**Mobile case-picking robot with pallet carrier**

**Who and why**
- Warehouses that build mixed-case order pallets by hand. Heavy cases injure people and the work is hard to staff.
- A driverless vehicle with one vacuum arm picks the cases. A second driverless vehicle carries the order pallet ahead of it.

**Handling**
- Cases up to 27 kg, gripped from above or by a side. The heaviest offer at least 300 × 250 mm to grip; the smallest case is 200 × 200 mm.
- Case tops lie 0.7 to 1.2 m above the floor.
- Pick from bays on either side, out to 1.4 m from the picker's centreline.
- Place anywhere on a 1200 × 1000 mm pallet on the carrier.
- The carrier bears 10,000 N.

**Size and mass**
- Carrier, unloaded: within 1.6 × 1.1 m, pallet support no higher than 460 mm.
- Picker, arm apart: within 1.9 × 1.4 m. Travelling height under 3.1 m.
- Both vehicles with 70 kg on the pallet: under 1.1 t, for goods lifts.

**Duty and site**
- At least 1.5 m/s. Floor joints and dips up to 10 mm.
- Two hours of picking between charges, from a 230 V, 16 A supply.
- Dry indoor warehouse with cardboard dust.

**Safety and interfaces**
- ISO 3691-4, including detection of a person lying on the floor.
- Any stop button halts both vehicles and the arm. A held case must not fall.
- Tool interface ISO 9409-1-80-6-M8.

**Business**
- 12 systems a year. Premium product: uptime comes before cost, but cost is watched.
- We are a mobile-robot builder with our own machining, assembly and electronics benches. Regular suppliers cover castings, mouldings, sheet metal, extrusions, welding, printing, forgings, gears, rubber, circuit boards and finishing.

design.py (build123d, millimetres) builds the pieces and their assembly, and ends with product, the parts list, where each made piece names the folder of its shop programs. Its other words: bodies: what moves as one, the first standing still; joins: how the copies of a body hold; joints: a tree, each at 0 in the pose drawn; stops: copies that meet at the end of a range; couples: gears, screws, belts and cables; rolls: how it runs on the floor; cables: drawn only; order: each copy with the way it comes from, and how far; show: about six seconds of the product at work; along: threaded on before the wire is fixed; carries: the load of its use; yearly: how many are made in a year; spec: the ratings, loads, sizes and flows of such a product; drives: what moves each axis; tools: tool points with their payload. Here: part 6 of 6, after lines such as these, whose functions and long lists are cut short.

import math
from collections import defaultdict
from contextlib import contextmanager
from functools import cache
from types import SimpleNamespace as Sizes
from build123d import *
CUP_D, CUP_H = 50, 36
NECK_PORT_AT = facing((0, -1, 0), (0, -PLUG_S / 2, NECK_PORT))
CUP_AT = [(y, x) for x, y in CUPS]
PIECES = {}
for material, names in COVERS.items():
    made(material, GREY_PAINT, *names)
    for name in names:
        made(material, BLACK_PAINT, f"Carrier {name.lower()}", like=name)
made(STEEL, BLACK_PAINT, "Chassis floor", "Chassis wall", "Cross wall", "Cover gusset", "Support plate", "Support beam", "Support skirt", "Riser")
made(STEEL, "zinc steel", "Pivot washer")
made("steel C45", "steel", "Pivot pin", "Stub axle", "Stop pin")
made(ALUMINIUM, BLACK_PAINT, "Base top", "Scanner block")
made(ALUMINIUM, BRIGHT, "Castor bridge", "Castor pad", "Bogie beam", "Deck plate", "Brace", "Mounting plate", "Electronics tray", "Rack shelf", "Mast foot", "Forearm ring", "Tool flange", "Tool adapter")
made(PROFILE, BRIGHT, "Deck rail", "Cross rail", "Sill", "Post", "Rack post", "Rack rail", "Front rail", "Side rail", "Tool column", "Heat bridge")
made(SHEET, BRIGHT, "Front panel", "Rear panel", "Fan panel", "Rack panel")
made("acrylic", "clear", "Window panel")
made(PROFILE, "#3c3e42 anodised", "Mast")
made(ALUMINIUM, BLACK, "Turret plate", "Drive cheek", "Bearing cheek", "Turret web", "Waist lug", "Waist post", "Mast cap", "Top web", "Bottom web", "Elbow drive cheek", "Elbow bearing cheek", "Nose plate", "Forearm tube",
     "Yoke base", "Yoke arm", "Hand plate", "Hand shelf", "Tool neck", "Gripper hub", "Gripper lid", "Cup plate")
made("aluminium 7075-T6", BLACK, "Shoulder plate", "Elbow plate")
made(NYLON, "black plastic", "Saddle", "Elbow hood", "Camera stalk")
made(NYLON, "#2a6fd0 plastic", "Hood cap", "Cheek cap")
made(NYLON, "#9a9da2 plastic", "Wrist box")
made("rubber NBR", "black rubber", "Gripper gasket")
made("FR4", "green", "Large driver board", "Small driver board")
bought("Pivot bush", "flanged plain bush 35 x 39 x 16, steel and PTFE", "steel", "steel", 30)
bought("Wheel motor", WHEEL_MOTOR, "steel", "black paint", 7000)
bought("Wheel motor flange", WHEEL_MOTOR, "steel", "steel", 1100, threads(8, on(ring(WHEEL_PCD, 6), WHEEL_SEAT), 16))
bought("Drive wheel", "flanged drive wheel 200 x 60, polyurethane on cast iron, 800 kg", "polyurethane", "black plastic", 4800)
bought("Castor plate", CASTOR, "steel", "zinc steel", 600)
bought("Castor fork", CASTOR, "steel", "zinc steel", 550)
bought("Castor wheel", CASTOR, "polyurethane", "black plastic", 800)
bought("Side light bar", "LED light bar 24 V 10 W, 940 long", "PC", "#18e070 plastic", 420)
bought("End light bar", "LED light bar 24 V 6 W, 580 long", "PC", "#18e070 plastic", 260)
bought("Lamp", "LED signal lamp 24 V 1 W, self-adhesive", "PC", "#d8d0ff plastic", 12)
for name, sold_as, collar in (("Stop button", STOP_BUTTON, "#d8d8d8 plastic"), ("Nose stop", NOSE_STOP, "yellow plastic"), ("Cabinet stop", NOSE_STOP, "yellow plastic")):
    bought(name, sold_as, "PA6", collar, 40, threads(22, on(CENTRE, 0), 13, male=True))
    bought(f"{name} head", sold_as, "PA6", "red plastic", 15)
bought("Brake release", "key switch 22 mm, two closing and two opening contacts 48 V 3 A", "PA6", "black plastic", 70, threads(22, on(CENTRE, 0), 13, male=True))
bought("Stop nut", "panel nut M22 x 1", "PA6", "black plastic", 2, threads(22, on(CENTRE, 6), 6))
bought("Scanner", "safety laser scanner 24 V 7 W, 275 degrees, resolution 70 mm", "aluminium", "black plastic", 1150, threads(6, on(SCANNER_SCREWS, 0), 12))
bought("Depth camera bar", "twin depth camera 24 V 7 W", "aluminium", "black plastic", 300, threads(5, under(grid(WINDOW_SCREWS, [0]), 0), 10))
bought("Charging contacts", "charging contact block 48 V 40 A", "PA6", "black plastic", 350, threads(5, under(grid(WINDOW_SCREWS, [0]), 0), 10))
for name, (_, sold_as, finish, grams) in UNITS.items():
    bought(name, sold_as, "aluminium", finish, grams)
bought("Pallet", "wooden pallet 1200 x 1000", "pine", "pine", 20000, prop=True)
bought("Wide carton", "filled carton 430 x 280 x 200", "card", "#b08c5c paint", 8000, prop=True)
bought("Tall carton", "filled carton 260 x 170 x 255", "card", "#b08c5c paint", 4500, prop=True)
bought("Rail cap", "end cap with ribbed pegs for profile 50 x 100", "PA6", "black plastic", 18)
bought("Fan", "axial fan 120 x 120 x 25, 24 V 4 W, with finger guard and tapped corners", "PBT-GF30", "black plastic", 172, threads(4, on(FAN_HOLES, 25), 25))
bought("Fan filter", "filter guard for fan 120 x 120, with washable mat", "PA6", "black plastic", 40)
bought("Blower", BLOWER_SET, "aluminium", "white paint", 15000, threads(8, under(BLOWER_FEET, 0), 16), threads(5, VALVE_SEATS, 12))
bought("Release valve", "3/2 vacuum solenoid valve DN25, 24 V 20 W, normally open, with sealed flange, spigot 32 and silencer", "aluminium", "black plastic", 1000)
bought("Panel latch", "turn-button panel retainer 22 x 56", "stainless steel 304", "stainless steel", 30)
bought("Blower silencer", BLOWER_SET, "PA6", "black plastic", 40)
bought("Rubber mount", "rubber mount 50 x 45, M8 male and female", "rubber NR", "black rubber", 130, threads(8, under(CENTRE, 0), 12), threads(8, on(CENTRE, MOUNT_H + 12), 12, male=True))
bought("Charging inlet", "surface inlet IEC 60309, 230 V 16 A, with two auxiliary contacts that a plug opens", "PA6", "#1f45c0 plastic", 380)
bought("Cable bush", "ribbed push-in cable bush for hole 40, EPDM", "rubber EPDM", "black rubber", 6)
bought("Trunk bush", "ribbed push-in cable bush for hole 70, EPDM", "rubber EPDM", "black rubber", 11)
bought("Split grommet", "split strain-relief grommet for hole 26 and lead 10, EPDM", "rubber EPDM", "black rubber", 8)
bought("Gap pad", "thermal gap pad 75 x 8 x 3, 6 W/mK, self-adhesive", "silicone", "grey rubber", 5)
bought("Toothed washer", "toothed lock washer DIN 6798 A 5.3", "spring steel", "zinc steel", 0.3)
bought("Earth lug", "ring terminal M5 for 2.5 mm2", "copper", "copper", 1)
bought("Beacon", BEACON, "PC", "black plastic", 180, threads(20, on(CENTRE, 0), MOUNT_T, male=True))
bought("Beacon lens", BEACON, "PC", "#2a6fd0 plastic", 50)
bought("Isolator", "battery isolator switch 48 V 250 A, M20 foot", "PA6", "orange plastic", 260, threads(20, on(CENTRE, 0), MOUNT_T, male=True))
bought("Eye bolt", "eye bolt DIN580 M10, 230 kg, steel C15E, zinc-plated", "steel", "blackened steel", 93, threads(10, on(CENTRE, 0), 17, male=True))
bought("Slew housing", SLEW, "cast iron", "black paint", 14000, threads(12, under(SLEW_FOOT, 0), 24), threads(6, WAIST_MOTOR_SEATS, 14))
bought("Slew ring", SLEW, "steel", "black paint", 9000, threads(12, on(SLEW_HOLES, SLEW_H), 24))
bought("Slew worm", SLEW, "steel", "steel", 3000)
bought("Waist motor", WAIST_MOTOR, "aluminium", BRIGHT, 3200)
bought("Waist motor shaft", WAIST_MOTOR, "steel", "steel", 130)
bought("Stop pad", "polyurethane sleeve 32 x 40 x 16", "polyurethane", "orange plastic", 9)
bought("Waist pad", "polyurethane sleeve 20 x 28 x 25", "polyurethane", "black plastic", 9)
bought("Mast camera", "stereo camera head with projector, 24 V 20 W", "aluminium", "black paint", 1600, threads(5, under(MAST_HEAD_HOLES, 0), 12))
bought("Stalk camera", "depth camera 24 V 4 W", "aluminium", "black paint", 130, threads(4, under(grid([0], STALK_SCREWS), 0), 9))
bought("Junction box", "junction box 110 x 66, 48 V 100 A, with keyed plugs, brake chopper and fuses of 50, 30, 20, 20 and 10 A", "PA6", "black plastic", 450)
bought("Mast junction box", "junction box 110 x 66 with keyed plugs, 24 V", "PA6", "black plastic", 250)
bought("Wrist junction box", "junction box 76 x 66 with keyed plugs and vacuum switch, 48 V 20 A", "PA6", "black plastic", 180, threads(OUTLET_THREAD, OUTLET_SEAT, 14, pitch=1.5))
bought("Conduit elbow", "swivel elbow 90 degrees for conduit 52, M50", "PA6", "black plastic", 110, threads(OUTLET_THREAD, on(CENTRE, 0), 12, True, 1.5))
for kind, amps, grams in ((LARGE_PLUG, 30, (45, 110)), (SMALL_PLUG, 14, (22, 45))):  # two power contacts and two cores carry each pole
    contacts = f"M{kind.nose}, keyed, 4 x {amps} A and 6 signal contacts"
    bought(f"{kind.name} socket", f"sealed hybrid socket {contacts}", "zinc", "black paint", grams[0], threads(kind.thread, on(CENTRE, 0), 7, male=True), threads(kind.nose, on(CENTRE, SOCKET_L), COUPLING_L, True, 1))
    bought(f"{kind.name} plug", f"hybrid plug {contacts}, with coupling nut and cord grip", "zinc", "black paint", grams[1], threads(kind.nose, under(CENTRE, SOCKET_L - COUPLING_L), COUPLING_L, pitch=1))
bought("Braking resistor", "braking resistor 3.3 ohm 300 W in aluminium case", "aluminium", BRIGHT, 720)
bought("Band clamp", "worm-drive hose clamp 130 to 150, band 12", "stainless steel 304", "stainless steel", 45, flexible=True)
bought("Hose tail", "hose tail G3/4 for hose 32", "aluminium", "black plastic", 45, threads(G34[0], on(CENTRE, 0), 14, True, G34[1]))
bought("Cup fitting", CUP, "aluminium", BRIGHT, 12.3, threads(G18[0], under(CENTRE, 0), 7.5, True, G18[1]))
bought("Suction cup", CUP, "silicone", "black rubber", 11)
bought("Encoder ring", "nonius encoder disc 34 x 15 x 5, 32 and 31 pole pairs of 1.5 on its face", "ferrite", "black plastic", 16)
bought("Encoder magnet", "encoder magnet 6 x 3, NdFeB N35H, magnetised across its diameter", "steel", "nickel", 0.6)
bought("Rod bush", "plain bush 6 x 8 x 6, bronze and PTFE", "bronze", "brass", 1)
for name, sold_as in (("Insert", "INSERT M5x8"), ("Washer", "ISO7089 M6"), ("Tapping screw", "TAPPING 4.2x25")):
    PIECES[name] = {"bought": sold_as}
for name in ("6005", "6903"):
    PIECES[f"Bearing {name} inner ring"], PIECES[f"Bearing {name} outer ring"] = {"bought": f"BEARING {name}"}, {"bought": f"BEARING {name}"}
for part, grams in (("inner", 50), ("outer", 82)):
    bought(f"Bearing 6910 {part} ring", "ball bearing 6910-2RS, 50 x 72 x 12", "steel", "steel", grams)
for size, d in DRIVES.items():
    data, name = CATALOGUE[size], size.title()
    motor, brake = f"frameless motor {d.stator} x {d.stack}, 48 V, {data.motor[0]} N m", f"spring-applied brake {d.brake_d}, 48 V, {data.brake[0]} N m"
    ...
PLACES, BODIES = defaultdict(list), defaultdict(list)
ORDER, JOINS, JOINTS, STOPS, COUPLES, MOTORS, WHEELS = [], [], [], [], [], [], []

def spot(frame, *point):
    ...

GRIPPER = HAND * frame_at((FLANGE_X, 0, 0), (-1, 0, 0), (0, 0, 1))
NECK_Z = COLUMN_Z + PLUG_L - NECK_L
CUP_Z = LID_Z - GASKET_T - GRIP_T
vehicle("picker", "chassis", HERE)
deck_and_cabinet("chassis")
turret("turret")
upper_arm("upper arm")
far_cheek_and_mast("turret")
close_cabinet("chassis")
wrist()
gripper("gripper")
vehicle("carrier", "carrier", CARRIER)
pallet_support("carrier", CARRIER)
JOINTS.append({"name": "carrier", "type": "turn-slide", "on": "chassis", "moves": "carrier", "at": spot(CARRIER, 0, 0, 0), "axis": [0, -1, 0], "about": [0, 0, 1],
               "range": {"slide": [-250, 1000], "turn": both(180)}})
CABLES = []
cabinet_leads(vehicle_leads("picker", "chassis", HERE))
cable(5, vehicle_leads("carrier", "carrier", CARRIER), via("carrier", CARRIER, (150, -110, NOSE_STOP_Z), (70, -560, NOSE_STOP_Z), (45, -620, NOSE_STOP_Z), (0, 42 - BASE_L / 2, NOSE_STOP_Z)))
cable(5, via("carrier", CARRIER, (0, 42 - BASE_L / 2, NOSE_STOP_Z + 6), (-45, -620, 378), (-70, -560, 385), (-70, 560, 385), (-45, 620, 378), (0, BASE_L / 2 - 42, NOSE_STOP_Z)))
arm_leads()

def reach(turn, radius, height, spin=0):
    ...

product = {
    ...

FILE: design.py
    "pieces": PIECES,
    "bodies": dict(BODIES),
    "joins": JOINS,
    "joints": JOINTS,
    "stops": STOPS,
    "couples": COUPLES,
    "drives": MOTORS,  # waist, shoulder and elbow have buffer stops past their ranges; the wrist has monitored limits
    "tools": [{"on": "Cup plate-1", "at": spot(GRIPPER, 0, 0, CUP_Z - CUP_H), "payload_kg": 27}],
    "rolls": {"along": [0, -1, 0], "wheels": WHEELS},  # each vehicle also turns on the spot
    "carries": [{"on": ["Support plate-1"], "newtons": 10000}],
    # Rails (a lead is named by its diameter)
    #   Arm 48 V, 150 A: arm battery, isolator, fuse block, twin contactor, branch fuses, all by 12 leads of 35 mm2
    #     Waist, 40 A fuse: 12 lead of 2 x 10 mm2 to the waist servo drive
    #     Trunk, 100 A fuse: two 11 leads of 25 mm2 through the waist to the junction box on the drive cheek, which has a fuse for each drive:
    #     shoulder 50 A, elbow 30 A, wrist roll 20 A, wrist pitch 20 A, tool roll 10 A
    #   Stop lines A and B, 48 V, 5 A fuse: 5 lead to the safety controller, whose relays send them by the yellow 7 trunk to the junction box, and on in every drive's lead
    #   Mains 230 V, 16 A, only while charging: inlet, 8 lead to the arm battery's charger; earth to its own screw in the deck plate
    #   Blower 48 V, 20 A: fuse block (30 A), 8 lead under the deck; it lies before the contactors, so that a stop doesn't drop the carton
    #   Logic 24 V, 20 A: fuse block (15 A), converter; feeds vision computer, safety controller, output block, radio, fans and beacon, and by the grey trunks the cameras and the vacuum switch
    #   Vehicle 48 V, 80 A, in each vehicle: base battery, contactors of the base safety controller, wheel controller; charged by the contacts at the stern
    #   Vehicle 24 V, 8 A: converter in the base safety controller; feeds navigation computer, safety radio, scanners, depth camera bar, lamps and light bars
    #   On every driver board: 5 V and 3.3 V from the 48 V rail; 12 V for the gates from stop line A; the brake's coil from stop line B
    # Motors, each with its brake and encoders on the same driver (rated and peak current)
    #   Wheels, 25 and 60 A: wheel controller, a 12 hybrid lead to each. The key switch in the stern opens the stop loop and feeds both brakes from the battery, so that a dead vehicle can be pushed
    #   Waist, 20 and 55 A: waist servo drive, 12 hybrid lead through the mounting plate
    #   Shoulder, 40 and 95 A: large driver board, phase wires of 6 mm2; 14 hybrid lead of 4 x 4 mm2 from the junction box
    #   Elbow, 23 and 56 A: large driver board, phase wires of 4 mm2; 14 hybrid lead in the conduit
    #   Wrist roll and pitch, 13 and 23 A: small driver boards, phase wires of 1.5 mm2; 10 hybrid leads of 4 x 1.5 mm2 in the conduit, the pitch's by way of the wrist junction box
    #   Tool roll, 4 and 8 A: small driver board, phase wires of 0.75 mm2; its lead in the conduit to the wrist junction box, and wires from there
    #   On the boards: supply on J1 and J2, winding on J3 to J5, brake on J6, CAN in and out and both stop lines on J7; rotor angle by the nonius disc, joint angle by the sense rod
    #   Braking resistor: 7 lead and conduit to the chopper in the junction box
    # Commands
    #   Arm: CAN from the vision computer by the grey 9 trunk to the junction box, and through each drive's lead in turn; waist by a 5 lead
    #     The bus ends in 120 ohms twice (ISO 11898-2): in its plug at the vision computer, and across CAN out in the plug on the tool roll's J7
    #   Vacuum: output block, one 5 lead to the release valve's coil (on: the cups are vented and let go) and one, over the deck's edge, to the blower's run input
    # Sensors
    #   Mast camera: vision computer, by the mast's conduit and the grey 8 trunk; stalk camera and vacuum switch: by the arm's conduit and the grey 9 trunk
    #   Scanners: base safety controller, 5 leads by the corners; depth camera bar: navigation computer, 5 lead
    # Stops
    #   The buttons and scanners of each vehicle lie in the two-channel loop of its base safety controller. The picker's is joined to the arm's safety controller by an 8 lead through the riser,
    #   and to the carrier's by the two safety radios; the arm runs only while that link stands. The two cabinet stops go straight to the arm's safety controller. So every button stops arm and vehicles
    #   An open loop brakes the drives for 0.5 s at their rated torque; then the contactors and both stop lines drop, which takes the gates' supply away and lets the springs close the brakes
    #   A plug in the charging inlet opens its auxiliary contacts (5 lead under the deck), and the picker's wheels stay locked
    # Stability: the picker rights itself with 1950 N m about its side wheels, and the outstretched arm with its load asks 1400 N m. The safety controller holds the shoulder
    # to its rated torque at every reach, and beyond 1300 to either side to 25 degrees a second as well; the arm is folded over the deck before the picker drives
    "cables": CABLES,  # a lead of several cores is one line, without its plugs and ties
    "order": ORDER,
    "show": [{"move": reach(22, 1300, 1000, -65), "seconds": 1},
             {"move": reach(22, 1300, 760, -65), "seconds": 0.6},
             {"move": reach(22, 1200, 1300, -65), "seconds": 0.8},
             {"move": {**reach(-60, 1300, 1300, 120), "wrist roll": 0}, "seconds": 1.4},
             {"move": {"wrist roll": 60, "wrist pitch": -80}, "seconds": 0.8},
             {"move": {"waist": 0, "shoulder": 0, "elbow": 0, "wrist roll": 0, "wrist pitch": 0, "tool roll": 0}, "seconds": 1.2},
             {"move": {"roll": 400, "carrier.slide": 500, "carrier.turn": 20}, "seconds": 1}],
    "spec": {"grams": 1000000, "volts": 48,
             "flows": [{"of": "air", "bar": -0.25, "in": spot(GRIPPER, *CUP_AT[0], CUP_Z - 9), "out": spot(GRIPPER * Pos(0, 0, NECK_Z) * NECK_PORT_AT[0], 0, 0, 35), "bore": 3.5}]},
}
